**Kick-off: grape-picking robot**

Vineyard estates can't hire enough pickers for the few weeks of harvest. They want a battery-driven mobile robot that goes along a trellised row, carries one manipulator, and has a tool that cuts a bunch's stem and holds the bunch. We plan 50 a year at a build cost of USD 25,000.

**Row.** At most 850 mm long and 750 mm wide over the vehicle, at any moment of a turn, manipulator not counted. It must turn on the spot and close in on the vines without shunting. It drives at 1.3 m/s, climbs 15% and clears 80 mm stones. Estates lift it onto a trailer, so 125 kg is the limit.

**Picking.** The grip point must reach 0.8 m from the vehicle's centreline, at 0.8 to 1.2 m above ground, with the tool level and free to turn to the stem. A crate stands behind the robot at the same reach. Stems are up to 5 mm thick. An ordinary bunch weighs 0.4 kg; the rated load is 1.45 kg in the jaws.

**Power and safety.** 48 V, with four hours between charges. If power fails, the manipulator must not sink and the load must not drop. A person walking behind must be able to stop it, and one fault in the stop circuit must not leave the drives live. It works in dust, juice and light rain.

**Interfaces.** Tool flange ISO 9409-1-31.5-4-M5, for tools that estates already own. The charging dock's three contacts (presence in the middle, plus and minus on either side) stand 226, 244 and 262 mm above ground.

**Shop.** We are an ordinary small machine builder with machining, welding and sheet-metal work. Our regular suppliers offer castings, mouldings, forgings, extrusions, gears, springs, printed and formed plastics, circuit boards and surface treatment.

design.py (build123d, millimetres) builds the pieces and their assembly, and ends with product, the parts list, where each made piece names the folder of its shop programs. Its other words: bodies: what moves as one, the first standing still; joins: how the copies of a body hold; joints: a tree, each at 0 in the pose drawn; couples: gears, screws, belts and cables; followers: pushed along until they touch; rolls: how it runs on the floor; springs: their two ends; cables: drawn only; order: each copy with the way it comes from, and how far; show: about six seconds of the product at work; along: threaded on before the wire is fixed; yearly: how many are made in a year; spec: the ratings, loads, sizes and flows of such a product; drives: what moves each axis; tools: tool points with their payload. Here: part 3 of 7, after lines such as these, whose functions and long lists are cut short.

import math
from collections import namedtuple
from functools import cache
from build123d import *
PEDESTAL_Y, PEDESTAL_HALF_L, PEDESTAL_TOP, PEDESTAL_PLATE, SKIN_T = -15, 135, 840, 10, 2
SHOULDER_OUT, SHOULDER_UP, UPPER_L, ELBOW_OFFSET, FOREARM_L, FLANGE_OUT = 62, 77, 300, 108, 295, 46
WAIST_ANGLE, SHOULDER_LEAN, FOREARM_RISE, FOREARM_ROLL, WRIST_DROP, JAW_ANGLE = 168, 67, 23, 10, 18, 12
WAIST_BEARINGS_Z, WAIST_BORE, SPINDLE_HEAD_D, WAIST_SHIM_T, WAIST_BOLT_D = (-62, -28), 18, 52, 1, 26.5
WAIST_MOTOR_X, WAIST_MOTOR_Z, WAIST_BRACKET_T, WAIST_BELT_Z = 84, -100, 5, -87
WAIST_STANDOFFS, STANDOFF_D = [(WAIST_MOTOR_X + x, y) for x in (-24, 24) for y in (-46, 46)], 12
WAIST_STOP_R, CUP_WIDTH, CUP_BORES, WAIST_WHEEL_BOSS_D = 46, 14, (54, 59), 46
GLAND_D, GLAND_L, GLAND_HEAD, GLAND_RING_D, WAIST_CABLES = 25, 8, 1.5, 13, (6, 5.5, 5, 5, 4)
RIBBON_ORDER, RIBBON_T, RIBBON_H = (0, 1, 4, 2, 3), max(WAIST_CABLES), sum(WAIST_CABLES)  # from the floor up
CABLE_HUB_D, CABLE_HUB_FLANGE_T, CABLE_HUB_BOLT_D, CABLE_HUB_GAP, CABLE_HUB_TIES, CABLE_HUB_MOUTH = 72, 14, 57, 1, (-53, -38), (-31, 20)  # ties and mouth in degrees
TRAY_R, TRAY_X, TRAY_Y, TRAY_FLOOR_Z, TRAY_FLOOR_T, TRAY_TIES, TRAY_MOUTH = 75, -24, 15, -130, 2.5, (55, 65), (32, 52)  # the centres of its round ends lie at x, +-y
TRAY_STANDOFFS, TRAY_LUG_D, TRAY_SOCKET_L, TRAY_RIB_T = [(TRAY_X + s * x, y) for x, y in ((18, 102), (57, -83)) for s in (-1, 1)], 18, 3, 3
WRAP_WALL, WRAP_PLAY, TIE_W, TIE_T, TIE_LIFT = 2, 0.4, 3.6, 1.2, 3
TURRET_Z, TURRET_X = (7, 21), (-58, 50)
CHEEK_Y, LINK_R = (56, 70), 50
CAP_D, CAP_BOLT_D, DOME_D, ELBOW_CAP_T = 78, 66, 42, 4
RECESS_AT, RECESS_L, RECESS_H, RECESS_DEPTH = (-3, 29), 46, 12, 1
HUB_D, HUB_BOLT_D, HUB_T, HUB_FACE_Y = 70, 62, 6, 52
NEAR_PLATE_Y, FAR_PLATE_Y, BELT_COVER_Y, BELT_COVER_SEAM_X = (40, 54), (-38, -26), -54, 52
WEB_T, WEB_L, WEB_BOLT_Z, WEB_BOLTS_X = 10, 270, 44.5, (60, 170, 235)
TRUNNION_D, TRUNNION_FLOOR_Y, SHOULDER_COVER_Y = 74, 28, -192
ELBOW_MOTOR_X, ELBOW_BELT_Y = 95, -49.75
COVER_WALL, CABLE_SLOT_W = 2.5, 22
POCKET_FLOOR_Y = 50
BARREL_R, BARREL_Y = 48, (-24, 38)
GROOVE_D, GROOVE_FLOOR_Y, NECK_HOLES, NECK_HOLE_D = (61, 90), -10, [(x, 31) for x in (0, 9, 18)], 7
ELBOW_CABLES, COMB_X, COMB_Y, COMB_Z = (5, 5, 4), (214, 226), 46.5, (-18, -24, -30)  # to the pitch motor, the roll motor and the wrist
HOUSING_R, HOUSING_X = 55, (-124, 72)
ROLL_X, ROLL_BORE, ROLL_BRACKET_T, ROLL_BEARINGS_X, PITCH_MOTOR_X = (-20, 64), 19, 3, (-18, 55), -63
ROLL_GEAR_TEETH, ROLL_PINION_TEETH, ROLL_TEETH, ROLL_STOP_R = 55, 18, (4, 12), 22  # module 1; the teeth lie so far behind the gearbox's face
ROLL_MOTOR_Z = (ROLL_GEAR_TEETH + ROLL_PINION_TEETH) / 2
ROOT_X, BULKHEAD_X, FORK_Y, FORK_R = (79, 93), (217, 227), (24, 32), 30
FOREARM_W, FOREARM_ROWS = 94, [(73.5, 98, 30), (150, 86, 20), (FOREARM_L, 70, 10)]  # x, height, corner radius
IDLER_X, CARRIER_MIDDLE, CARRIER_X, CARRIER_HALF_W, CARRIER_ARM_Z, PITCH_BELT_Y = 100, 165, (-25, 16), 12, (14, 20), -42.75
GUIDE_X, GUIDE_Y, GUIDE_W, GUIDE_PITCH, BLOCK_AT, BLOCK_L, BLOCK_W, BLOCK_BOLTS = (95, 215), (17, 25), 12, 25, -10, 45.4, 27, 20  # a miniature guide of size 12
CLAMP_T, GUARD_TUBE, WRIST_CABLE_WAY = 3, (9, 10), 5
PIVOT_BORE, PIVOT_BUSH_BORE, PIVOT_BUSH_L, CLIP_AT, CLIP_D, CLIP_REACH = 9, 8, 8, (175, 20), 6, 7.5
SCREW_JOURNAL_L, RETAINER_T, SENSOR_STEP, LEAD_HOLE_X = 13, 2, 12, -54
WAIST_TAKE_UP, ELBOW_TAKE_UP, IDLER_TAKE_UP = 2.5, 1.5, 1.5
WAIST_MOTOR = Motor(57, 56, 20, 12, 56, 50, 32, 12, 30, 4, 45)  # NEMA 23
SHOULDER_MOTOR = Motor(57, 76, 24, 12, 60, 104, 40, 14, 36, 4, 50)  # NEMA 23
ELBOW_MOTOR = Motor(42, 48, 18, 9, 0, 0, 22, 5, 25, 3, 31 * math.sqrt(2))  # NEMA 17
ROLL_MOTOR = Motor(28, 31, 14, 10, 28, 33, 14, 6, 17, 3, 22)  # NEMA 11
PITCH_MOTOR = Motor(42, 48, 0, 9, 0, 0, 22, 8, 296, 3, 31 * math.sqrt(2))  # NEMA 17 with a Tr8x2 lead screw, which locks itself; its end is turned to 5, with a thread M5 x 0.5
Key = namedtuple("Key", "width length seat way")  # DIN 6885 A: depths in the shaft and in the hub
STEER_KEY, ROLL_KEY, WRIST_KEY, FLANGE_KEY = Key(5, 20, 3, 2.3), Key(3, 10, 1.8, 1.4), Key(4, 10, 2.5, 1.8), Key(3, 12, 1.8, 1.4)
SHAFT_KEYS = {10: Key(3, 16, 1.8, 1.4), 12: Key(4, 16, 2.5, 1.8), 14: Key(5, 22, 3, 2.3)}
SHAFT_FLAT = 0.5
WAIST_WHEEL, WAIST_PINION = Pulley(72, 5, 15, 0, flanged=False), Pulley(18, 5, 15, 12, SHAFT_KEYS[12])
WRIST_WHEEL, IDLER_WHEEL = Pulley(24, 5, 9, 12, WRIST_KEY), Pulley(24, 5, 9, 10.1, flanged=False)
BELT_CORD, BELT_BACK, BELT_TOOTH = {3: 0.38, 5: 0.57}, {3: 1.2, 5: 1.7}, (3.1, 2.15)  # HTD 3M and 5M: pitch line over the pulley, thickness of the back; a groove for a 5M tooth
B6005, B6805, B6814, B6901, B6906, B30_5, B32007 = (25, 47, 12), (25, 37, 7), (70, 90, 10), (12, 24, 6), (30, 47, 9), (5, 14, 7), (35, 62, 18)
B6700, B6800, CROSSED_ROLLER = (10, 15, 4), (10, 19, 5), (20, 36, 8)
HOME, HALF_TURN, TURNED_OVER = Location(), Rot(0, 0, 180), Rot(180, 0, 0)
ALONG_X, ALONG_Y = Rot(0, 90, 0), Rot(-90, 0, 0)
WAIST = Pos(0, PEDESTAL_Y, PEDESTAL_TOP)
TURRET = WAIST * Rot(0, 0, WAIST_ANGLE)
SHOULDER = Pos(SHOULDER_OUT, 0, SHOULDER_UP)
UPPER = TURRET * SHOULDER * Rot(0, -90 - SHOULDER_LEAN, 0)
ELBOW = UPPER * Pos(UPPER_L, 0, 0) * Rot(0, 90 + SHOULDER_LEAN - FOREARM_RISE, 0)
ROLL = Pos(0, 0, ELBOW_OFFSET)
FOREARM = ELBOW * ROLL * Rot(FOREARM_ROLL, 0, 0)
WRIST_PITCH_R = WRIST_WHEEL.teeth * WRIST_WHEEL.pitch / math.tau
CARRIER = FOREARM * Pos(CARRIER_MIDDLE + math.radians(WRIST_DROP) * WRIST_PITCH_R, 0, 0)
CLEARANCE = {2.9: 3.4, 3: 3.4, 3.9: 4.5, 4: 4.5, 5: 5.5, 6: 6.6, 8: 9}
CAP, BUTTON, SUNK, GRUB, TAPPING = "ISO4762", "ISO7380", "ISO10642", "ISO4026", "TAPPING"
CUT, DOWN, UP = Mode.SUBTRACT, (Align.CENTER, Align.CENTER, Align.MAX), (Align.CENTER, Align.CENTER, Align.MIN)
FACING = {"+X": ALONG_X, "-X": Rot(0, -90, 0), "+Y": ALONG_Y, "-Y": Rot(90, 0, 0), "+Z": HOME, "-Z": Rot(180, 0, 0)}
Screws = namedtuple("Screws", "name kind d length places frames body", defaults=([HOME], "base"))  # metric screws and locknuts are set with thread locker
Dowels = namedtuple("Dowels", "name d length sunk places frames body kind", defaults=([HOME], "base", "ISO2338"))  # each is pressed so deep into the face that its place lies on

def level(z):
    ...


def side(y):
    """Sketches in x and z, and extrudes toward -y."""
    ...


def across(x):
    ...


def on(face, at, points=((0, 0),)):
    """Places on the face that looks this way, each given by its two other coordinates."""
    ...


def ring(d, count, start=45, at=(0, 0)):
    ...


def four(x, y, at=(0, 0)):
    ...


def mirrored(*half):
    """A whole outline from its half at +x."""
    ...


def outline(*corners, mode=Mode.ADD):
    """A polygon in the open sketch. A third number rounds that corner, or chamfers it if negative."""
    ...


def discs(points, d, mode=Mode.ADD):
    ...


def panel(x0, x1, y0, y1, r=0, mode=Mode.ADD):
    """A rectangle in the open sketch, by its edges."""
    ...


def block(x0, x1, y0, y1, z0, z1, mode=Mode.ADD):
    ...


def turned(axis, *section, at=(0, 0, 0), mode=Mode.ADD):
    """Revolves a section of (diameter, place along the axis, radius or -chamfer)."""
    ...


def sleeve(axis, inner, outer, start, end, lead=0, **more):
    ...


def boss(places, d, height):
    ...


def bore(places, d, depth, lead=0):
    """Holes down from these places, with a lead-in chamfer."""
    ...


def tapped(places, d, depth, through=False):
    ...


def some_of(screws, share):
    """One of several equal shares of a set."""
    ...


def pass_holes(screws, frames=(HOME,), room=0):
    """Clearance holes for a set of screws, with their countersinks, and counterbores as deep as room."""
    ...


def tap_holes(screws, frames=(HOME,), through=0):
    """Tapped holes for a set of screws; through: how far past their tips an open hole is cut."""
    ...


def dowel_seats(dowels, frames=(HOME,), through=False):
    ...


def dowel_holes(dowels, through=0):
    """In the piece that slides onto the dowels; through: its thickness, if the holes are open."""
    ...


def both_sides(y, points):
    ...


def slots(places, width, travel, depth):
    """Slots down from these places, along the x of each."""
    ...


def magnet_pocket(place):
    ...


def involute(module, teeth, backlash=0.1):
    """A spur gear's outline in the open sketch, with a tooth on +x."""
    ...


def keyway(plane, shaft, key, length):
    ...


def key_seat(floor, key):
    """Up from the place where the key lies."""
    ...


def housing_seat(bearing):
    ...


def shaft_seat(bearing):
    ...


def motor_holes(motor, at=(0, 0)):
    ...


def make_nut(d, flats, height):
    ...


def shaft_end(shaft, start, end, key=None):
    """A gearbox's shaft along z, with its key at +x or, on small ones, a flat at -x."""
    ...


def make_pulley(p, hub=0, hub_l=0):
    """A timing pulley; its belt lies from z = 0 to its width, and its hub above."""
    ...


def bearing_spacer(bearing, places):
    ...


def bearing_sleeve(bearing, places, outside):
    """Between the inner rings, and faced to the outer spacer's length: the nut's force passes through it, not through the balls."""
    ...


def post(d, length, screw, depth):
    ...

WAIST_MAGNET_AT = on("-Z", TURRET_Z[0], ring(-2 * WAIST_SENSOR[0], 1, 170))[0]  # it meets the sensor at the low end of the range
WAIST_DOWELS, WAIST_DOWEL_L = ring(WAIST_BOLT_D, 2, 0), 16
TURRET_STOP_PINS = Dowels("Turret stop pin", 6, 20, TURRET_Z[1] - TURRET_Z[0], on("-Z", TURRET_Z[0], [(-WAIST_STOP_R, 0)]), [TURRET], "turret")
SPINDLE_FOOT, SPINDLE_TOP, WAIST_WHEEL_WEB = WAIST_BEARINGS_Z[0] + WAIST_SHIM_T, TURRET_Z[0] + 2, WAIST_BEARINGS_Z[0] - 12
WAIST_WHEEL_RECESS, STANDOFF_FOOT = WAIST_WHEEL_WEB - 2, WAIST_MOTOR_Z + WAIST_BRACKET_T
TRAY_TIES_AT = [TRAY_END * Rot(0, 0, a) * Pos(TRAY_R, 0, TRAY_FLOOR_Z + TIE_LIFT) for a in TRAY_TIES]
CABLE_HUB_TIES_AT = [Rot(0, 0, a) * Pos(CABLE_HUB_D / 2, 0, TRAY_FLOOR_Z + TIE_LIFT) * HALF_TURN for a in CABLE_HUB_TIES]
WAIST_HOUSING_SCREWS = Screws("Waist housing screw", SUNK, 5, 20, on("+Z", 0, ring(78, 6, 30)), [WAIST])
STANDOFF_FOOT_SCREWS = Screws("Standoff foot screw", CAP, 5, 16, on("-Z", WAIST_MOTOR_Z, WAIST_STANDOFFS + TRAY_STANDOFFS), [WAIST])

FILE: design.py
WAIST_MOTOR_SCREWS = Screws("Waist motor screw", SUNK, 4, 12, on("+Z", WAIST_MOTOR_Z + WAIST_BRACKET_T, motor_holes(WAIST_MOTOR, (WAIST_MOTOR_X, 0))), [WAIST])
WAIST_WHEEL_SCREWS = Screws("Waist pulley screw", CAP, 4, 20, on("-Z", WAIST_WHEEL_WEB, ring(WAIST_BOLT_D, 4)) + on("-Z", WAIST_WHEEL_RECESS - CABLE_HUB_FLANGE_T, ring(CABLE_HUB_BOLT_D, 4)), [TURRET], "turret")
DRIVE_SHARE, WRAP_SHARE = (0, 2), (1, 2)  # half of the foot screws and pulley screws hold the drive, and half the tray and hub
SPINDLE_SCREWS = Screws("Spindle screw", CAP, 5, 16, on("+Z", TURRET_Z[1] - 6, ring(38, 6, 0)), [TURRET], "turret")


def make_waist_housing():
    """The cups of two 32007 stand back to back on its shoulder."""
    seat, foot, low, high = housing_seat(B32007), WAIST_BEARINGS_Z[0] + 2, WAIST_BEARINGS_Z[0] + B32007[2], WAIST_BEARINGS_Z[1]
    with BuildPart() as housing:
        turned("Z", (seat, -PEDESTAL_PLATE, -0.5), (92, -PEDESTAL_PLATE, -0.5), (92, foot, -1), (seat, foot, -0.5), (seat, low), (CUP_BORES[0] + 1, low), (CUP_BORES[0] + 1, high), (seat, high))
        tap_holes(WAIST_HOUSING_SCREWS)
    return housing.part


def make_waist_spindle():
    d, seat, width = B32007
    shoulder, head = WAIST_BEARINGS_Z[1] + width, SPINDLE_HEAD_D - 0.05
    with BuildPart() as spindle:
        turned("Z", (WAIST_BORE, SPINDLE_FOOT), (d, SPINDLE_FOOT, -0.5), (d, shoulder), (d + 8, shoulder), (d + 8, shoulder + 1), (head, shoulder + 1, -0.5), (head, SPINDLE_TOP, -0.5), (WAIST_BORE, SPINDLE_TOP, -1))
        tap_holes(some_of(WAIST_WHEEL_SCREWS, DRIVE_SHARE))
        tap_holes(SPINDLE_SCREWS)
        bore(on("-Z", SPINDLE_FOOT, WAIST_DOWELS), 3.98, WAIST_DOWEL_L / 2)
        bore(on("-Z", SPINDLE_FOOT, WAIST_DOWELS), 3.8, WAIST_DOWEL_L / 2 + 1)
    return spindle.part


def make_waist_shim():
    """Lapped at assembly until the pulley, screwed down hard, preloads the taper bearings."""
    with BuildPart() as shim:
        with BuildSketch(level(WAIST_BEARINGS_Z[0])):
            Circle(B32007[0] / 2 - 0.4)
            Circle(WAIST_BORE / 2 + 0.5, mode=CUT)  # its edge stands back from the cables
            discs(ring(WAIST_BOLT_D, 4) + WAIST_DOWELS, CLEARANCE[4], CUT)
        extrude(amount=WAIST_SHIM_T)
    return shim.part


def make_waist_pulley():
    """Ordered with its bore, screw holes and dowel holes."""
    top = WAIST_BEARINGS_Z[0]
    with BuildPart() as pulley:
        add(Pos(0, 0, WAIST_BELT_Z) * make_pulley(WAIST_WHEEL, 43, top - WAIST_BELT_Z - WAIST_WHEEL.width))
        sleeve("Z", 0, 36, WAIST_BELT_Z - 2, WAIST_WHEEL_WEB, mode=CUT)
        sleeve("Z", WAIST_WHEEL_BOSS_D, 100, WAIST_BELT_Z - 2, WAIST_WHEEL_RECESS, mode=CUT)
        pass_holes(some_of(WAIST_WHEEL_SCREWS, DRIVE_SHARE))
        tap_holes(some_of(WAIST_WHEEL_SCREWS, WRAP_SHARE), through=1)
        bore(on("+Z", top, WAIST_DOWELS), 4.02, top - WAIST_WHEEL_WEB)
    return pulley.part


def make_waist_standoff():
    return post(STANDOFF_D, -PEDESTAL_PLATE - STANDOFF_FOOT, 5, 13)


def make_waist_bracket():
    with BuildPart() as bracket:
        with BuildSketch(level(WAIST_MOTOR_Z)), Locations((WAIST_MOTOR_X, 0)):
            RectangleRounded(70, 112, 8)
            Circle(WAIST_MOTOR.pilot / 2 + 0.2, mode=CUT)
        extrude(amount=WAIST_BRACKET_T)
        pass_holes(WAIST_MOTOR_SCREWS)
        slots(some_of(STANDOFF_FOOT_SCREWS, DRIVE_SHARE).places, CLEARANCE[5], WAIST_TAKE_UP, WAIST_BRACKET_T)
    return bracket.part


def ribbon_mouth(centre, r, angles, ties):
    """Where the ribbon passes a wall of this mean radius: a gap with round lips, and beside it two slots for each tie."""
    lips = [ring(2 * r, 1, a, centre)[0] for a in angles]
    with BuildSketch(level(TRAY_FLOOR_Z)) as gap:
        outline(*(ring(2 * r + 10 * s, 1, a, centre)[0] for s in (1, -1) for a in angles[::s]))
        discs(lips, WRAP_WALL, CUT)
    extrude(gap.sketch, TIE_LIFT + RIBBON_H + 2, mode=CUT)
    with Locations(*(at * Pos(WRAP_WALL / 2, 0, z) for at in ties for z in (-TIE_T, RIBBON_H + TIE_T))):
        Box(2 * WRAP_WALL, TIE_W + 1, 2 * TIE_T, mode=CUT)


def make_cable_hub():
    """Turns with the pulley and holds the ribbon's inner end, so the cables lie still in the spindle."""
    inside, seat, top, foot = CABLE_HUB_D - 2 * WRAP_WALL, WAIST_WHEEL_BOSS_D + WRAP_PLAY, WAIST_WHEEL_RECESS, TRAY_FLOOR_Z + CABLE_HUB_GAP
    with BuildPart() as hub:
        turned("Z", (inside, foot), (CABLE_HUB_D, foot, 0.5), (CABLE_HUB_D, top, -0.5), (seat, top, -1), (seat, top - CABLE_HUB_FLANGE_T), (inside, top - CABLE_HUB_FLANGE_T, 1))
        ribbon_mouth((0, 0), (CABLE_HUB_D - WRAP_WALL) / 2, CABLE_HUB_MOUTH, CABLE_HUB_TIES_AT)
        pass_holes(some_of(WAIST_WHEEL_SCREWS, WRAP_SHARE))
    return hub.part


def make_cable_tray():
    """Carries the ribbon and holds its outer end. Two turns pass between hub and motor, and the slack opens away from it."""
    with BuildPart() as tray:
        with BuildSketch(level(TRAY_FLOOR_Z - TRAY_FLOOR_T)), Locations((TRAY_X, 0)):
            SlotCenterToCenter(2 * TRAY_Y, 2 * (TRAY_R + WRAP_WALL), 90)
        extrude(amount=TRAY_FLOOR_T + TIE_LIFT + RIBBON_H)
        with BuildSketch(level(WAIST_MOTOR_Z)) as lugs:
            for x, y in TRAY_STANDOFFS:
                SlotArc(Edge.make_line((TRAY_X, math.copysign(TRAY_Y, y)), (x, y)), TRAY_LUG_D)
        extrude(amount=WAIST_BRACKET_T + TRAY_SOCKET_L)
        with BuildSketch(level(STANDOFF_FOOT)):  # the wall is thicker under each lug
            add(lugs.sketch_local)
            with Locations((TRAY_X, 0)):
                SlotCenterToCenter(2 * TRAY_Y, 2 * (TRAY_R + TRAY_RIB_T), 90, mode=Mode.INTERSECT)
        extrude(amount=TRAY_FLOOR_Z - TRAY_FLOOR_T - STANDOFF_FOOT)
        with BuildSketch(level(TRAY_FLOOR_Z)), Locations((TRAY_X, 0)):
            SlotCenterToCenter(2 * TRAY_Y, 2 * TRAY_R, 90)
        extrude(amount=-TRAY_FLOOR_Z, mode=CUT)
        ribbon_mouth((TRAY_X, TRAY_Y), TRAY_R + WRAP_WALL / 2, TRAY_MOUTH, TRAY_TIES_AT)
        bore(on("+Z", STANDOFF_FOOT + TRAY_SOCKET_L, TRAY_STANDOFFS), STANDOFF_D + WRAP_PLAY, TRAY_SOCKET_L, 0.8)
        pass_holes(some_of(STANDOFF_FOOT_SCREWS, WRAP_SHARE))
    return tray.part


# ---------------------------------------------------------------- turret: +x toward the vines, +y the near side

AXLE = (SHOULDER_OUT, SHOULDER_UP)
CHEEK_BOLTS = [(x, sum(TURRET_Z) / 2) for x in (-42, -4, 34)]
CHEEK_CABLE_HOLE, SHOULDER_SENSOR = (-14, 34), (0, SHOULDER_UP)
TRUNNION_FLANGE_Y, CAP_Y, SHOULDER_BEARING_Y = -CHEEK_Y[1] - 5, CHEEK_Y[1] - 4, CHEEK_Y[0] + 1
SHOULDER_MOTOR_AT = Pos(0, TRUNNION_FLOOR_Y, 0) * ALONG_Y
NEAR_CHEEK_SCREWS = Screws("Near cheek screw", CAP, 6, 20, on("+Y", CHEEK_Y[1] - 7, CHEEK_BOLTS), [TURRET], "turret")
FAR_CHEEK_SCREWS = Screws("Far cheek screw", CAP, 6, 20, on("-Y", 7 - CHEEK_Y[1], CHEEK_BOLTS), [TURRET], "turret")
CHEEK_DOWELS = Dowels("Cheek dowel", 6, 14, 8, both_sides(CHEEK_Y[0], [(x, sum(TURRET_Z) / 2) for x in (-52, 44)]), [TURRET], "turret")
CAP_SCREWS = Screws("Shoulder cap screw", SUNK, 4, 10, on("+Y", CHEEK_Y[1], ring(CAP_BOLT_D, 8, 35)), [TURRET * SHOULDER], "turret")
TRUNNION_SCREWS = Screws("Trunnion screw", CAP, 4, 14, on("-Y", TRUNNION_FLANGE_Y, ring(85, 4, 0)), [TURRET * SHOULDER], "turret")
SHOULDER_MOTOR_SCREWS = Screws("Shoulder motor screw", SUNK, 4, 12, on("+Y", TRUNNION_FLOOR_Y + 6, motor_holes(SHOULDER_MOTOR)), [TURRET * SHOULDER], "turret")
SHOULDER_COVER_SCREWS = Screws("Shoulder cover screw", CAP, 3, 10, on("-Y", -CHEEK_Y[1] - 3, [(-46, 28), (22, 26)]), [TURRET], "turret")


def make_turret_plate():
    with BuildPart() as plate:
        block(*TURRET_X, -CHEEK_Y[0], CHEEK_Y[0], *TURRET_Z)
        bore(on("-Z", TURRET_Z[0]), SPINDLE_HEAD_D, SPINDLE_TOP - TURRET_Z[0], 0.5)
        bore(on("+Z", TURRET_Z[1]), GLAND_D, 20, 0.5)
        pass_holes(SPINDLE_SCREWS, room=6)
        tap_holes(NEAR_CHEEK_SCREWS)
        tap_holes(FAR_CHEEK_SCREWS)
        dowel_seats(CHEEK_DOWELS)
        dowel_seats(TURRET_STOP_PINS, through=True)
        magnet_pocket(WAIST_MAGNET_AT)
    return plate.part


def make_waist_gland():
    """Squeezed into the turret plate, it closes on each cable and keeps rain and spray out of the waist; the plate's top is at z = 0."""
    with BuildPart() as gland:
        turned("Z", (0, -GLAND_L), (GLAND_D + 0.8, -GLAND_L, -1), (GLAND_D + 0.8, 0), (GLAND_D + 3, 0), (GLAND_D + 3, GLAND_HEAD, -1), (0, GLAND_HEAD))
        for at, d in zip(on("+Z", GLAND_HEAD, ring(GLAND_RING_D, len(WAIST_CABLES), 180)), WAIST_CABLES):
            bore([at], d, GLAND_HEAD + GLAND_L)
    return gland.part


def cheek_outline(inset=0):
    r, low = LINK_R - inset, TURRET_Z[0] + inset
    rim = lambda angle, reach=1: (SHOULDER_OUT + reach * r * math.cos(math.radians(angle)), SHOULDER_UP + reach * r * math.sin(math.radians(angle)))
    corner = 1 / math.cos(math.radians(43))
    back = Vector(*rim(120)) + Vector(math.cos(math.radians(210)), math.sin(math.radians(210))) * ((rim(120)[0] - TURRET_X[0] - inset) / math.cos(math.radians(30)))
    front = Vector(*rim(-52)) - Vector(math.cos(math.radians(38)), math.sin(math.radians(38))) * ((rim(-52)[1] - low) / math.sin(math.radians(38)))
    outline((TURRET_X[0] + inset, low), (front.X, low), (*rim(-9, corner), r), (*rim(77, corner), r), (back.X, back.Y, 36 - inset))


def cheek(end):
    """end: 1 for the near cheek, -1 for the far one."""
    with BuildPart(mode=Mode.PRIVATE) as plate:
        with BuildSketch(side(end * CHEEK_Y[0])):
            cheek_outline()
        extrude(amount=-end * (CHEEK_Y[1] - CHEEK_Y[0]))
        if end > 0:
            fillet(plate.faces().sort_by(Axis.Y)[-1].edges(), 3)
    add(plate.part)
    dowel_holes(CHEEK_DOWELS)


def make_near_cheek():
    with BuildPart() as plate:
        cheek(1)
        bore(on("+Y", CHEEK_Y[1], [AXLE]), CAP_D + 0.1, CHEEK_Y[1] - CAP_Y)
        bore(on("+Y", CAP_Y, [AXLE]), housing_seat(B6906), B6906[2], 0.5)
        bore(on("+Y", CAP_Y, [AXLE]), B6906[1] - 4, 12)
        with BuildSketch(side(CHEEK_Y[1])), Locations(RECESS_AT):
            RectangleRounded(RECESS_L, RECESS_H, 4)
        extrude(amount=RECESS_DEPTH, mode=CUT)
        pass_holes(NEAR_CHEEK_SCREWS, room=7)
        tap_holes(CAP_SCREWS, [SHOULDER], through=5)
    return plate.part


def make_far_cheek():
    with BuildPart() as plate:
        cheek(-1)
        bore(on("-Y", -CHEEK_Y[1], [AXLE]), TRUNNION_D, 14, 0.5)
        bore(on("-Y", -CHEEK_Y[1], [CHEEK_CABLE_HOLE]), 16, 14)
        bore(on("-Y", -CHEEK_Y[1], [SHOULDER_SENSOR]), 5, 14)
        pass_holes(FAR_CHEEK_SCREWS, room=7)
        tap_holes(TRUNNION_SCREWS, [SHOULDER], through=6)
        tap_holes(SHOULDER_COVER_SCREWS)
    return plate.part


def make_shoulder_cap():
    face = CHEEK_Y[1]
    with BuildPart() as cap:
        turned("Y", (0, CAP_Y + 1.5), (41, CAP_Y + 1.5), (41, CAP_Y), (CAP_D, CAP_Y, -0.5), (CAP_D, face, -0.5), (DOME_D, face), (DOME_D - 14, face + 9, 14), (0, face + 9))
        pass_holes(CAP_SCREWS)
    return cap.part


def make_trunnion():
    """The cup that holds the shoulder's gearbox and carries the upper arm's far bearing."""
    seat, m, floor = B6814[0], SHOULDER_MOTOR, TRUNNION_FLOOR_Y
    with BuildPart() as cup:
        turned("Y", (m.gear_d + 1, TRUNNION_FLANGE_Y, -0.5), (94, TRUNNION_FLANGE_Y, -0.5), (94, -CHEEK_Y[1]), (TRUNNION_D - 0.05, -CHEEK_Y[1]), (TRUNNION_D - 0.05, FAR_PLATE_Y[0]),
               (shaft_seat(B6814), FAR_PLATE_Y[0]), (shaft_seat(B6814), FAR_PLATE_Y[1]), (seat - 2, FAR_PLATE_Y[1] + 2), (seat - 2, floor + 6, -1), (m.pilot + 0.05, floor + 6), (m.pilot + 0.05, floor), (m.gear_d + 1, floor))
        pass_holes(TRUNNION_SCREWS)
        bore(SHOULDER_MOTOR_SCREWS.places, CLEARANCE[4], 6, (2.24 * 4 - CLEARANCE[4]) / 2)
    return cup.part


def make_shoulder_cover():
    face, lid = -CHEEK_Y[1], -CHEEK_Y[1] - 16
    with BuildPart() as cover:
        for inset, mode in ((0, Mode.ADD), (COVER_WALL, CUT)):
            with BuildSketch(side(face)):
                cheek_outline(inset)
            extrude(amount=16 - inset, mode=mode)
            turned("Y", (0, lid + inset), (94 - 2 * inset, lid + inset), (86 - 2 * inset, SHOULDER_COVER_Y + inset, 8 - inset), (0, SHOULDER_COVER_Y + inset), at=(SHOULDER_OUT, 0, SHOULDER_UP), mode=mode)
        boss([p * Pos(0, 0, -3) for p in SHOULDER_COVER_SCREWS.places], 11, 15)
        pass_holes(SHOULDER_COVER_SCREWS, room=14)
    return cover.part


# ---------------------------------------------------------------- upper arm: origin on the shoulder, +x to the elbow

ELBOW_AXLE, ELBOW_SENSOR, SHOULDER_MAGNET_AT = (UPPER_L, 0), (268, 28), on("-Y", BELT_COVER_Y, [(57, 24)])[0]
HUB_L, HUB_BORE = 26, SHOULDER_MOTOR.shaft + 0.02
WEB_BOLTS = [(x, s * WEB_BOLT_Z) for x in WEB_BOLTS_X for s in (-1, 1)]
HUBS_AT = [Pos(0, NEAR_PLATE_Y[0], 0), Pos(UPPER_L, NEAR_PLATE_Y[0] + HUB_T, 0) * Rot(180, 0, 0)]
ELBOW_MOTOR_AT = Pos(ELBOW_MOTOR_X, FAR_PLATE_Y[1], 0) * FACING["-Y"]
NEAR_WEB_SCREWS = Screws("Near web screw", SUNK, 3, 20, on("+Y", NEAR_PLATE_Y[1], WEB_BOLTS), [UPPER], "upper arm")
FAR_WEB_SCREWS = Screws("Far web screw", SUNK, 3, 20, on("-Y", FAR_PLATE_Y[0], WEB_BOLTS), [UPPER], "upper arm")
HUB_SCREWS = Screws("Hub screw", SUNK, 4, 12, on("+Y", HUB_FACE_Y, ring(HUB_BOLT_D, 6, 0)), [UPPER], "upper arm")
ELBOW_CAP_SCREWS = Screws("Elbow cap screw", SUNK, 4, 16, on("+Y", HUB_FACE_Y + ELBOW_CAP_T, ring(HUB_BOLT_D, 6, 0, ELBOW_AXLE)), [UPPER], "upper arm")
BOTTOM_WEB_DOWELS, TOP_WEB_DOWELS = (Dowels(f"{which} web dowel", 4, 12, 6, on("+Y", NEAR_PLATE_Y[0], [at]) + on("-Y", FAR_PLATE_Y[1], [at]), [UPPER], "upper arm")
                                     for which, at in (("Bottom", (100, WEB_BOLT_Z)), ("Top", (250, -WEB_BOLT_Z))))
GUARD_SCREWS = Screws("Guard screw", TAPPING, 2.9, 13, on("+Y", NEAR_PLATE_Y[0] + 5, ring(85, 4)[1:3]), [UPPER], "upper arm")
ELBOW_MOTOR_SCREWS = Screws("Elbow motor screw", CAP, 3, 16, on("-Y", FAR_PLATE_Y[0], motor_holes(ELBOW_MOTOR, (ELBOW_MOTOR_X, 0))), [UPPER], "upper arm")
BELT_COVER_SCREWS = Screws("Belt cover screw", CAP, 3, 10, on("-Y", FAR_PLATE_Y[0] - 4, four(65, 42, (140, 0)) + [(UPPER_L + 42, 0)]), [UPPER], "upper arm")
TRUNNION_COVER_SCREWS = Screws("Trunnion cover screw", CAP, 3, 10, on("-Y", FAR_PLATE_Y[0] - 4, [(44, -42), (44, 42)]), [UPPER], "upper arm")


def link_outline(inset=0):
    with Locations((UPPER_L / 2, 0)):
        SlotCenterToCenter(UPPER_L, 2 * (LINK_R - inset))


def make_near_plate():
    inside, outside = NEAR_PLATE_Y
    with BuildPart() as plate:
        with BuildSketch(side(outside)):
            link_outline()
        extrude(amount=outside - inside)
        bore(on("+Y", outside, [(0, 0), ELBOW_AXLE]), 2 * LINK_R + 2, outside - HUB_FACE_Y)
        bore(on("-Y", inside, [(0, 0), ELBOW_AXLE]), HUB_D + 0.05, HUB_T, 0.5)
        bore(on("-Y", inside), 36, 14)
        with BuildSketch(side(inside)) as pocket:  # room for the elbow's motor, and for the cables on their way into the elbow's groove
            outline((48, -36, 20), (UPPER_L, -36), (UPPER_L, 36), (48, 36, 20))
            discs([ELBOW_AXLE], HUB_D + 4, CUT)
            fillet(pocket.vertices().group_by(Axis.X)[-1], 7.5)
        extrude(amount=inside - POCKET_FLOOR_Y, mode=CUT)
        pass_holes(NEAR_WEB_SCREWS)
        pass_holes(HUB_SCREWS)
        pass_holes(ELBOW_CAP_SCREWS)
        dowel_holes(BOTTOM_WEB_DOWELS)
        dowel_holes(TOP_WEB_DOWELS)
        pass_holes(GUARD_SCREWS, room=9)
    return plate.part


def make_cable_comb():
    """Grips the three cables where their loop in the elbow begins."""
    with BuildPart() as comb:
        with BuildSketch(across(COMB_X[0])):
            panel(COMB_Y - 4, POCKET_FLOOR_Y, COMB_Z[-1] - 4, COMB_Z[0] + 4, 1)
            for z, d in zip(COMB_Z, ELBOW_CABLES):
                discs([(COMB_Y, z)], d, CUT)
                panel(COMB_Y - 4, COMB_Y, z - 0.35 * d, z + 0.35 * d, mode=CUT)
        extrude(amount=COMB_X[1] - COMB_X[0])
    return comb.part


def make_elbow_cap():
    with BuildPart() as cap:
        with BuildSketch(side(HUB_FACE_Y)):
            discs([ELBOW_AXLE], CAP_D)
        extrude(amount=-ELBOW_CAP_T)
        pass_holes(ELBOW_CAP_SCREWS)
    return cap.part


def make_far_plate():
    outside, inside = FAR_PLATE_Y
    with BuildPart() as plate:
        with BuildSketch(side(inside)):
            link_outline()
            panel(132, 250, -30, 30, 12, CUT)
        extrude(amount=inside - outside)
        bore(on("-Y", outside), housing_seat(B6814), B6814[2], 0.5)
        bore(on("-Y", outside), B6814[1] - 5, 12)
        bore(on("+Y", inside, [ELBOW_AXLE]), housing_seat(B6906), B6906[2], 0.5)
        bore(on("+Y", inside, [ELBOW_AXLE]), B6906[1] - 4, 12)
        slots(on("+Y", inside, [(ELBOW_MOTOR_X, 0)]), ELBOW_MOTOR.pilot + 0.1, ELBOW_TAKE_UP, 12)
        slots(ELBOW_MOTOR_SCREWS.places, CLEARANCE[3], ELBOW_TAKE_UP, 12)
        bore(on("+Y", inside, [ELBOW_SENSOR]), 5, 12)
        pass_holes(FAR_WEB_SCREWS)
        dowel_holes(BOTTOM_WEB_DOWELS)
        dowel_holes(TOP_WEB_DOWELS)
        tap_holes(BELT_COVER_SCREWS, through=8)
        tap_holes(TRUNNION_COVER_SCREWS, through=8)
    return plate.part


def web(end):
    """end: 1 for the web under the arm, -1 for the one on top."""
    inside = end * (LINK_R - WEB_T)
    block(0, WEB_L, FAR_PLATE_Y[1], NEAR_PLATE_Y[0], inside, end * LINK_R)
    with BuildSketch(level(inside)) as pocket:
        panel(66, WEB_L - 10, FAR_PLATE_Y[1] + 14, NEAR_PLATE_Y[0] - 14, 8)
    extrude(pocket.sketch, end * (WEB_T - 3), mode=CUT)
    tap_holes(NEAR_WEB_SCREWS)
    tap_holes(FAR_WEB_SCREWS)
    dowel_seats(BOTTOM_WEB_DOWELS if end > 0 else TOP_WEB_DOWELS)


def make_top_web():
    with BuildPart() as part:
        web(-1)
    return part.part


def make_bottom_web():
    with BuildPart() as part:
        web(1)
        with BuildSketch(level(LINK_R)):  # the cables come in here
            panel(-12, 46, -CABLE_SLOT_W / 2, CABLE_SLOT_W / 2, 8)
        extrude(amount=-WEB_T, mode=CUT)
    return part.part


def make_shoulder_guard():
    near, far = NEAR_PLATE_Y[0], FAR_PLATE_Y[1] + 0.3
    with BuildPart() as guard:
        sleeve("Y", 2 * LINK_R - 6, 2 * LINK_R, far, near)
        block(-0.3, 60, -60, 60, -60, 60, CUT)
        with BuildSketch(side(CABLE_SLOT_W / 2)):  # the cables travel along this slot
            outline((0, 0), (0, 60), (-60, 60), (-60, -60), (-45, -60))
        extrude(amount=CABLE_SLOT_W, mode=CUT)
        boss([p * Pos(0, 0, -5 - 14) for p in GUARD_SCREWS.places], 11, 14)
        tap_holes(GUARD_SCREWS)
    return guard.part


def make_joint_hub():
    """Keyed to a gearbox's shaft; shoulder and elbow share it."""
    d, seat, width = B6906
    with BuildPart() as hub:
        turned("Y", (HUB_BORE, 0, -0.5), (HUB_D, 0, -0.5), (HUB_D, HUB_T, -0.5), (d + 5, HUB_T), (d + 5, HUB_L - width), (shaft_seat(B6906), HUB_L - width), (shaft_seat(B6906), HUB_L, -0.5), (HUB_BORE, HUB_L, -0.5))
        keyway(side(30), SHOULDER_MOTOR.shaft, SHAFT_KEYS[SHOULDER_MOTOR.shaft], 30)
        bore(on("+Y", HUB_T, ring(HUB_BOLT_D, 6, 0)), 4, HUB_T)
    return hub.part


def link_cover(screws, start, end):
    """A length of the upper arm's far cover. It is parted so that the belt's length lifts off past the cheek."""
    depth = FAR_PLATE_Y[0] - BELT_COVER_Y
    with BuildPart() as cover:
        with BuildSketch(side(FAR_PLATE_Y[0])):
            link_outline()
        extrude(amount=depth)
        fillet(cover.faces().sort_by(Axis.Y)[0].edges(), 4)
        with BuildSketch(side(FAR_PLATE_Y[0])):
            link_outline(COVER_WALL)
        extrude(amount=depth - COVER_WALL, mode=CUT)
        boss([p * Pos(0, 0, -4) for p in screws.places], 12, depth - 2)
        boss([SHOULDER_MAGNET_AT * Pos(0, 0, -4)], 8, 2)
        magnet_pocket(SHOULDER_MAGNET_AT)
        bore(on("-Y", BELT_COVER_Y), TRUNNION_D + 2, depth)
        pass_holes(screws, room=depth)
        block(start, end, -60, 0, -60, 60, Mode.INTERSECT)
    return cover.part


def make_belt_cover():
    return link_cover(BELT_COVER_SCREWS, BELT_COVER_SEAM_X + 0.3, UPPER_L + 60)


def make_trunnion_cover():
    return link_cover(TRUNNION_COVER_SCREWS, -60, BELT_COVER_SEAM_X)


# ---------------------------------------------------------------- elbow: origin on its axis, +x along the forearm

REDUCER_D, REDUCER_FLANGE_D, REDUCER_FACE_Y, ELBOW_BEARING_Y = 56, 74, 18, 20
LEDGE_Z, ROLL_BOLTS = ELBOW_OFFSET - 24, four(19, 16, (0, ELBOW_OFFSET))
ROLL_MOTOR_AT = ROLL * Pos(ROLL_X[0], 0, ROLL_MOTOR_Z) * FACING["-X"]
ROLL_PINION_AT = ROLL_MOTOR_AT * Rot(0, 0, (180 + FOREARM_ROLL * ROLL_GEAR_TEETH) / ROLL_PINION_TEETH)
SUPPORT_X, SUPPORT_POST_Y = (ROLL_X[0] - ROLL_TEETH[1] - 2 - B6800[2], ROLL_X[0] - ROLL_TEETH[1] - 1), 17.5
ELBOW_MAGNET_AT, ROLL_SENSOR_Y, ROLL_NUT_SEAT = on("-Y", BARREL_Y[0], [(0, -42.5)])[0], -39, HOUSING_X[1] - 3
REDUCER_SCREWS = Screws("Reducer screw", SUNK, 3, 12, on("-Y", BARREL_Y[0], ring(65, 6, 0)), [ELBOW], "elbow")
ROLL_BRACKET_SCREWS = Screws("Roll bracket screw", SUNK, 3, 10, on("-X", ROLL_X[0] - ROLL_BRACKET_T, ROLL_BOLTS), [ELBOW], "elbow")
ROLL_MOTOR_SCREWS = Screws("Roll motor screw", SUNK, 3, 8, on("-X", ROLL_X[0] - ROLL_BRACKET_T, motor_holes(ROLL_MOTOR, (0, ELBOW_OFFSET + ROLL_MOTOR_Z))), [ELBOW], "elbow")
SUPPORT_SCREWS = Screws("Pinion support screw", CAP, 3, 20, on("-X", SUPPORT_X[0], [(s * SUPPORT_POST_Y, ELBOW_OFFSET + ROLL_MOTOR_Z) for s in (-1, 1)]), [ELBOW], "elbow")
FRONT_CAP_SCREWS = Screws("Front cap screw", SUNK, 3, 16, on("+X", HOUSING_X[1], ROLL_BOLTS), [ELBOW], "elbow")
HOUSING_SCREWS = Screws("Housing screw", CAP, 3, 10, on("+Y", BARREL_Y[1] + 3, [(-18, 72), (27, 72)]) + on("-Y", BARREL_Y[0] - 3, [(-18, 72), (27, 72)]), [ELBOW], "elbow")

def make_elbow_body():
    far, near = BARREL_Y
    top = ELBOW_OFFSET + 21.5
    with BuildPart() as body:
        with BuildSketch(side(near)) as profile:
            Circle(BARREL_R)
            outline((-26, 0), (40, 0), (40, 76, 8), (ROLL_X[1], 80), (ROLL_X[1], top), (ROLL_X[0], top), (ROLL_X[0], 77, 5.5), (-26, 77))
            fillet([v for v in profile.vertices() if 20 < v.Y < 45], 8)
        extrude(amount=near - far)
        block(-30, 70, -far, near, LEDGE_Z, top, CUT)
        bore(on("-Y", far), REDUCER_FLANGE_D + 0.2, 5)
        bore(on("-Y", far + 5), REDUCER_D + 0.4, REDUCER_FACE_Y - far - 5, 0.5)  # the reducer centres itself on the hub
        bore(on("+Y", near), housing_seat(B6906), near - ELBOW_BEARING_Y, 0.5)
        bore(on("+Y", near), B6906[1] - 4, 30)
        sleeve("Y", *GROOVE_D, GROOVE_FLOOR_Y, near, mode=CUT)  # the cables lie against its outer wall in a U, which rolls half as far as the elbow turns
        bore(on("+Z", LEDGE_Z, NECK_HOLES), NECK_HOLE_D, 48)
        bore(on("-X", ROLL_X[0], [(0, ELBOW_OFFSET)]), housing_seat(B6805), ROLL_BEARINGS_X[1] + B6805[2] - ROLL_X[0], 0.5)
        bore(on("+X", ROLL_X[1], [(0, ELBOW_OFFSET)]), B6805[1] - 4, 3)
        magnet_pocket(ELBOW_MAGNET_AT)
        tap_holes(REDUCER_SCREWS, through=3)
        for screws in (ROLL_BRACKET_SCREWS, FRONT_CAP_SCREWS, HOUSING_SCREWS):
            tap_holes(screws)
    return body.part


def make_elbow_reducer():
    far, face = BARREL_Y[0], REDUCER_FACE_Y
    with BuildPart() as housing:
        turned("Y", (8.1, far - 11), (30, far - 11, -0.5), (30, far - 2), (35, far - 2), (35, far), (REDUCER_FLANGE_D, far), (REDUCER_FLANGE_D, far + 5), (REDUCER_D, far + 5),
               (REDUCER_D, face - 0.5, -0.5), (14.1, face - 0.5), (14.1, face - 7), (47, face - 7), (47, far + 8), (8.1, far + 8))
        pass_holes(REDUCER_SCREWS)
    return housing.part


def make_elbow_output():
    """Along z, from the reducer's face."""
    with BuildPart() as output:
        shaft_end(14, -8, 26)
        sleeve("Z", 0, 46.6, -11, -7.1)
        boss(on("-Z", -11, ring(29, 3)), 17, 21)
    return output.part


def make_elbow_input():
    """Along z, which is the arm's -y."""
    with BuildPart() as shaft:
        shaft_end(8, 10, -ELBOW_BELT_Y + 1.25)
        sleeve("Z", 0, 11, -6, -BARREL_Y[0] - 8.1)
    return shaft.part


def make_roll_spacer():
    return bearing_spacer(B6805, ROLL_BEARINGS_X)


def make_roll_sleeve():
    return bearing_sleeve(B6805, ROLL_BEARINGS_X, 28.5)


def make_roll_bracket():
    """Its spigot in the bearings' bore and the gearbox's pilot set the gears' centres."""
    motor = (0, ELBOW_OFFSET + ROLL_MOTOR_Z)
    with BuildPart() as bracket:
        with BuildSketch(across(ROLL_X[0])):
            outline((24, LEDGE_Z + 2, 4), (24, motor[1] + 4, 6), (7, motor[1] + 14, 8), (-7, motor[1] + 14, 8), (-24, motor[1] + 4, 6), (-24, LEDGE_Z + 2, 4))
        extrude(amount=-ROLL_BRACKET_T)
        boss(on("+X", ROLL_X[0], [(0, ELBOW_OFFSET)]), B6805[1] - 0.05, ROLL_BEARINGS_X[0] - ROLL_X[0])
        bore(on("+X", ROLL_BEARINGS_X[0], [(0, ELBOW_OFFSET)]), B6805[1] - 4, 6)
        bore(on("+X", ROLL_X[0], [motor]), ROLL_MOTOR.pilot + 0.02, ROLL_BRACKET_T)
        pass_holes(ROLL_BRACKET_SCREWS)
        pass_holes(ROLL_MOTOR_SCREWS)
        tap_holes(SUPPORT_SCREWS, through=1)
    return bracket.part


def make_roll_pinion():
    """Along z, from the gearbox's face. Its journal runs in the support, so the gearbox's shaft carries torque only."""
    (foot, top), d = ROLL_TEETH, ROLL_MOTOR.shaft + 0.02
    with BuildPart() as pinion:
        with BuildSketch(level(foot)):
            involute(1, ROLL_PINION_TEETH)
        extrude(amount=top - foot)
        turned("Z", (0, top), (12.5, top), (12.5, top + 1), (shaft_seat(B6800), top + 1), (shaft_seat(B6800), top + 1 + B6800[2], -0.3), (0, top + 1 + B6800[2]))
        with BuildSketch():
            Circle(d / 2)
            panel(-d, SHAFT_FLAT - d / 2, -d, d, mode=CUT)
        extrude(amount=2 * top, mode=CUT)
    return pinion.part


def make_pinion_support():
    """Its nose is the roll's hard stop, 3 degrees past each end of the range."""
    axis, foot = ELBOW_OFFSET + ROLL_MOTOR_Z, ROLL_X[0] - ROLL_BRACKET_T
    with BuildPart() as support:
        with BuildSketch(across(SUPPORT_X[0])):
            nose = ELBOW_OFFSET + ROLL_STOP_R
            outline(*mirrored((2.5, nose - 2), (2.5, nose + 2, 2.5), (SUPPORT_POST_Y + 4, axis - 4.5, 3), (SUPPORT_POST_Y + 4, axis + 4.5, 3), (6, axis + 12.5, 8)))
        extrude(amount=foot - SUPPORT_X[0])
        block(SUPPORT_X[1], foot, 4 - SUPPORT_POST_Y, SUPPORT_POST_Y - 4, ELBOW_OFFSET, axis + 20, CUT)
        bore(on("+X", SUPPORT_X[1], [(0, axis)]), housing_seat(B6800), B6800[2], 0.3)
        bore(on("+X", SUPPORT_X[1], [(0, axis)]), B6800[1] - 3, 7)
        pass_holes(SUPPORT_SCREWS)
    return support.part


def make_elbow_cover():
    (rear, front), (far, near), axis = (HOUSING_X[0], ROLL_X[1]), BARREL_Y, (0, 0, ELBOW_OFFSET)
    with BuildPart() as cover:
        turned("X", (0, rear), (2 * HOUSING_R - 4, rear, 7), (2 * HOUSING_R, -40, 300), (2 * HOUSING_R, front), (0, front), at=axis)
        with BuildSketch(side(near + 3)):  # the skirt round the neck
            outline((-42, LINK_R + 3), (39, LINK_R + 3), (39, 90), (-66, 90), (-66, 66))
        extrude(amount=near - far + 6)
        inside = 2 * (HOUSING_R - COVER_WALL)
        turned("X", (0, rear + COVER_WALL), (inside - 4, rear + COVER_WALL, 5), (inside, -40, 300), (inside, front), (0, front), at=axis, mode=CUT)
        for p, reach in zip(HOUSING_SCREWS.places, (4, 4, 17, 17)):
            boss([p * Pos(0, 0, -3)], 10, reach)
        block(-27, front + 1, far, near, 40, LEDGE_Z, CUT)
        pass_holes(HOUSING_SCREWS, room=25)
    return cover.part


def make_front_cap():
    axis = (0, 0, ELBOW_OFFSET)
    with BuildPart() as cap:
        sleeve("X", 2 * (HOUSING_R - COVER_WALL), 2 * HOUSING_R, 43, ROLL_X[1], at=axis)
        block(0, 70, BARREL_Y[0] + 0.3, BARREL_Y[1] - 0.3, 40, LEDGE_Z, Mode.INTERSECT)  # a tongue that shuts the cover's slot
        turned("X", (31, ROLL_X[1]), (2 * HOUSING_R, ROLL_X[1]), (2 * HOUSING_R, HOUSING_X[1], 4), (31, HOUSING_X[1]), at=axis)
        sleeve("X", 66, 2 * HOUSING_R - 8, ROLL_X[1], HOUSING_X[1] - COVER_WALL, at=axis, mode=CUT)
        block(ROLL_X[1], HOUSING_X[1] - COVER_WALL, -13, 13, ELBOW_OFFSET + 23.5, ELBOW_OFFSET + 40, CUT)  # room for the roll motor's encoder
        pass_holes(FRONT_CAP_SCREWS)
        sensor = on("+X", HOUSING_X[1], [(ROLL_SENSOR_Y, ELBOW_OFFSET)])
        boss([sensor[0] * TURNED_OVER], 17, HOUSING_X[1] - ROLL_X[1])
        bore(sensor, 12, HOUSING_X[1] - ROLL_NUT_SEAT)
        bore(sensor, CLEARANCE[5], 10)
    return cap.part


# ---------------------------------------------------------------- forearm: origin on the roll axis, above the elbow

ROLL_NUT_X, ROLL_SHAFT_END, ROOT_PILOT_D = ROLL_X[0] - ROLL_TEETH[1], -49, 24
PITCH_MOTOR_AT, ROLL_KEY_AT = Pos(PITCH_MOTOR_X, 0, 0) * ALONG_X, Pos(-24, 0, B6805[0] / 2 - ROLL_KEY.seat)
ROLL_GEAR_AT, GUARD_TUBE_X, CABLE_NOTCH_X = Pos(ROLL_X[0], 0, 0) * FACING["-X"], (PITCH_MOTOR_X + 2.5, ROOT_X[1] - 0.5), (PITCH_MOTOR_X + 5, -43)
BULKHEAD_CABLE_HOLE, PITCH_SENSOR, PITCH_SENSOR_X = (9, -22), (-7, -21), BULKHEAD_X[0] - SENSOR_STEP
ROLL_MAGNET_AT = on("-X", FOREARM_ROWS[0][0], ring(-2 * ROLL_SENSOR_Y, 1, 15))[0]  # it meets the sensor at the high end of the range
PITCH_MAGNET_AT, BELT_SEAT_Z = on("+X", CARRIER_X[1] - SENSOR_STEP, [PITCH_SENSOR])[0], WRIST_PITCH_R - BELT_CORD[WRIST_WHEEL.pitch]
FORK_BOLTS = [(sum(ROOT_X) / 2, s * 27) for s in (-1, 1)] + [(sum(BULKHEAD_X) / 2, s * 7) for s in (-1, 1)]
FORK_COVER_BOLTS, COVER_BOLT_X = [(108, -27), (108, 27)], 255
ROOT_SCREWS = Screws("Root screw", CAP, 4, 12, on("+X", ROOT_X[0] + 7, ring(44, 4)), [FOREARM], "forearm")
NEAR_FORK_SCREWS = Screws("Near fork screw", SUNK, 4, 16, on("+Y", FORK_Y[1], FORK_BOLTS), [FOREARM], "forearm")
FAR_FORK_SCREWS = Screws("Far fork screw", SUNK, 4, 16, on("-Y", -FORK_Y[1], FORK_BOLTS), [FOREARM], "forearm")
PITCH_MOTOR_SCREWS = Screws("Pitch motor screw", SUNK, 3, 8, on("+X", PITCH_MOTOR_X + 4, motor_holes(PITCH_MOTOR)), [FOREARM], "forearm")
MOUNT_HOLES, MOUNT_FLAT = on("-Z", -17, [(-45, 0)]) + on("-Y", -17, [(-45, 0)]), Key(5, 12, SHAFT_FLAT, 0)
MOUNT_GRUBS = Screws("Mount set screw", GRUB, 4, 6, [at * Pos(0, 0, -SHAFT_FLAT) for at in MOUNT_HOLES], [FOREARM], "forearm")  # tightened after the screw's locknut, so that the motor takes no thrust
MOUNT_FLATS_AT = [at * Pos(0, 0, -MOUNT_GRUBS.length) * Rot(0, 0, 90) for at in MOUNT_GRUBS.places]
NEAR_COVER_SCREWS = Screws("Near cover screw", CAP, 3, 10, on("+Y", FORK_Y[1] + 3, [*FORK_COVER_BOLTS, (COVER_BOLT_X, -22)]), [FOREARM], "forearm")
FAR_COVER_SCREWS = Screws("Far cover screw", CAP, 3, 10, on("-Y", -FORK_Y[1] - 3, [*FORK_COVER_BOLTS, (COVER_BOLT_X, 0)]), [FOREARM], "forearm")
CLIP_SCREWS = Screws("Cable clip screw", BUTTON, 3, 8, on("+Y", FORK_Y[1] + 2, [(CLIP_AT[0], CLIP_AT[1] + CLIP_REACH)]), [FOREARM], "forearm")
RETAINER_SCREWS = Screws("Retainer screw", BUTTON, 3, 10, on("+X", BULKHEAD_X[1] + RETAINER_T, [(0, -11.5), (0, 11.5)]), [FOREARM], "forearm")
NUT_SCREWS = Screws("Lead nut screw", CAP, 3, 10, on("-X", CARRIER_X[0] - 3.5, [(-8, 0), (8, 0)]), [CARRIER], "carrier")
GUIDE_SCREWS = Screws("Guide screw", SUNK, 4, 12, on("+Y", FORK_Y[1], [(sum(GUIDE_X) / 2 + k * GUIDE_PITCH, 0) for k in range(-2, 3)]), [FOREARM], "forearm")
CARRIER_SCREWS = Screws("Carrier screw", CAP, 3, 20, on("-Y", CARRIER_HALF_W - 17, four(BLOCK_BOLTS / 2, BLOCK_BOLTS / 2, (BLOCK_AT, 0))), [CARRIER], "carrier")
CLAMP_SCREWS = Screws("Belt clamp screw", SUNK, 3, 8, on("+Z", CARRIER_ARM_Z[1] + CLAMP_T, [(-9, -20), (9, -20)]), [CARRIER], "carrier")
ROLL_STOP_PINS = Dowels("Roll stop pin", 4, 14, ROLL_TEETH[1] - ROLL_TEETH[0], on("+Z", ROLL_TEETH[1], [(-ROLL_STOP_R, 0)]), [FOREARM * ROLL_GEAR_AT], "forearm")
ROOT_DOWELS = Dowels("Root dowel", 4, 12, 6, both_sides(FORK_Y[0], [(sum(ROOT_X) / 2, 0)]), [FOREARM], "forearm")
BULKHEAD_DOWELS = Dowels("Bulkhead dowel", 4, 12, 6, both_sides(FORK_Y[0], [(sum(BULKHEAD_X) / 2, -18)]), [FOREARM], "forearm")


def cable_notch(floor):
    """The wrist's cable enters the roll shaft here."""
    with BuildSketch(level(floor)) as notch:
        panel(*CABLE_NOTCH_X, -WRIST_CABLE_WAY / 2, WRIST_CABLE_WAY / 2, WRIST_CABLE_WAY / 2)
    extrude(notch.sketch, 12, mode=CUT)


def make_roll_shaft():
    d, seat, width = B6805
    shoulder, face = ROLL_BEARINGS_X[1] + width, ROOT_X[0]
    with BuildPart() as shaft:
        turned("X", (ROLL_BORE, ROLL_SHAFT_END), (22, ROLL_SHAFT_END, -0.5), (22, ROLL_NUT_X - 8), (d, ROLL_NUT_X - 8, -1), (d, ROLL_NUT_X), (22.5, ROLL_NUT_X), (22.5, ROLL_NUT_X + 2.65),
               (d, ROLL_NUT_X + 2.65), (d, shoulder), (28.5, shoulder), (28.5, face - 6), (56, face - 6, -0.5), (56, face, -0.5), (ROOT_PILOT_D - 0.05, face),
               (ROOT_PILOT_D - 0.05, face + 3, -0.5), (ROLL_BORE, face + 3))  # M25 x 1.5 for a KM5 locknut
        tap_holes(ROOT_SCREWS, through=2)
        key_seat(ROLL_KEY_AT, ROLL_KEY)
        for flat in MOUNT_FLATS_AT:
            key_seat(flat, MOUNT_FLAT)
        cable_notch(8)
    return shaft.part


def make_roll_gear():
    """Along z."""
    (foot, top), hub = ROLL_TEETH, ROLL_X[0] - ROLL_BEARINGS_X[0]
    with BuildPart() as gear:
        with BuildSketch(level(foot)):
            involute(1, ROLL_GEAR_TEETH)
        extrude(amount=top - foot)
        turned("Z", (0, hub), (30, hub, -0.5), (30, foot), (0, foot))
        bore(on("-Z", hub), B6805[0] + 0.02, top - hub, 0.3)
        keyway(level(hub), B6805[0], ROLL_KEY, top - hub)
        dowel_seats(ROLL_STOP_PINS, through=True)
    return gear.part


def make_pitch_mount():
    face, web, tube = PITCH_MOTOR_X, GUARD_TUBE_X[0], GUARD_TUBE[1] + 0.1
    with BuildPart() as mount:
        turned("X", (22.03, face, -0.5), (54, face, -0.5), (54, face + 4), (34, face + 4), (34, ROLL_NUT_X - 8, -0.5), (22.03, ROLL_NUT_X - 8, -0.5),
               (22.03, web + 2), (tube, web + 2, -0.5), (tube, web), (22.03, web))
        pass_holes(PITCH_MOTOR_SCREWS)
        tapped(MOUNT_HOLES, MOUNT_GRUBS.d, 8, through=True)
        bore(on("-Z", -17, [(LEAD_HOLE_X, 0)]), 4.5, 8)  # for the home sensor's lead
        cable_notch(9)
    return mount.part


def make_guard_tube():
    """Keeps the wrist's cable off the lead screw."""
    with BuildPart() as tube:
        sleeve("X", *GUARD_TUBE, *GUARD_TUBE_X)
    return tube.part


def make_forearm_root():
    with BuildPart() as root:
        block(*ROOT_X, -FORK_Y[0], FORK_Y[0], -34, 34)
        bore(on("-X", ROOT_X[0]), ROOT_PILOT_D, 3.5, 0.5)
        with BuildSketch(across(ROOT_X[0])):
            Circle(GUARD_TUBE[1] / 2 + 0.05)
            panel(-WRIST_CABLE_WAY / 2, WRIST_CABLE_WAY / 2, -18, 22, WRIST_CABLE_WAY / 2)  # the wrist's cable above the tube, the home sensor's lead below
        extrude(amount=ROOT_X[1] - ROOT_X[0], mode=CUT)
        dowel_seats(ROOT_DOWELS)
        pass_holes(ROOT_SCREWS, room=7)
        tap_holes(NEAR_FORK_SCREWS)
        tap_holes(FAR_FORK_SCREWS)
    return root.part


def make_bulkhead():
    """Its bearing takes the lead screw's thrust both ways, and passes it to the forks."""
    with BuildPart() as wall:
        block(*BULKHEAD_X, -FORK_Y[0], FORK_Y[0], -FORK_R, FORK_R)
        dowel_seats(BULKHEAD_DOWELS)
        bore(on("+X", BULKHEAD_X[1]), housing_seat(B30_5), B30_5[2], 0.5)
        bore(on("+X", BULKHEAD_X[1]), B30_5[1] - 3, 10)
        tap_holes(RETAINER_SCREWS, through=2)
        bore(on("+X", BULKHEAD_X[1], [BULKHEAD_CABLE_HOLE]), 10, 10)
        bore(on("+X", BULKHEAD_X[1], [PITCH_SENSOR]), 5, 10)
        tap_holes(NEAR_FORK_SCREWS)
        tap_holes(FAR_FORK_SCREWS)
    return wall.part


def make_bearing_retainer():
    with BuildPart() as plate:
        with BuildSketch(across(BULKHEAD_X[1])):
            SlotOverall(32, 20, 90)
            Circle(B30_5[1] / 2 - 1.25, mode=CUT)
        extrude(amount=RETAINER_T)
        pass_holes(RETAINER_SCREWS)
    return plate.part


def make_screw_locknut():
    """Its collar clamps the bearing's inner ring against the lead screw's shoulder."""
    with BuildPart() as nut:
        sleeve("Z", B30_5[0], 7.5, 0, RETAINER_T + 0.5)
        add(Pos(0, 0, RETAINER_T + 0.5) * make_nut(B30_5[0], 9, 3))
    return nut.part


def fork_plate(end):
    with BuildSketch(side(end * FORK_Y[0])) as plan:
        outline((ROOT_X[0], -34), (130, -34), (FOREARM_L, -FORK_R), (FOREARM_L, FORK_R), (130, 34), (ROOT_X[0], 34))
        discs([(FOREARM_L, 0)], 2 * FORK_R)
    extrude(plan.sketch, -end * (FORK_Y[1] - FORK_Y[0]))
    inside = on("-Y" if end > 0 else "+Y", end * FORK_Y[0], [(FOREARM_L, 0)])
    bore(inside, housing_seat(B6901), B6901[2], 0.5)
    bore(inside, B6901[1] - 4, 8)
    pass_holes(NEAR_FORK_SCREWS if end > 0 else FAR_FORK_SCREWS)
    for dowels in (ROOT_DOWELS, BULKHEAD_DOWELS):
        dowel_holes(dowels, FORK_Y[1] - FORK_Y[0])
    tap_holes(NEAR_COVER_SCREWS if end > 0 else FAR_COVER_SCREWS, through=2)


def make_near_fork():
    with BuildPart() as plate:
        fork_plate(1)
        with BuildSketch(side(FORK_Y[1])):
            for s in (-1, 1):
                panel(120, 208, s * 10, s * 23, 6)
        extrude(amount=8, mode=CUT)
        with BuildSketch(side(GUIDE_Y[1])):  # the guide rail's seat
            panel(GUIDE_X[0] - 4, GUIDE_X[1] + 4, -GUIDE_W / 2 - 0.02, GUIDE_W / 2 + 0.02, 3.5)
        extrude(amount=GUIDE_Y[1] - FORK_Y[0], mode=CUT)
        pass_holes(GUIDE_SCREWS)
        tap_holes(CLIP_SCREWS, through=3)
    return plate.part
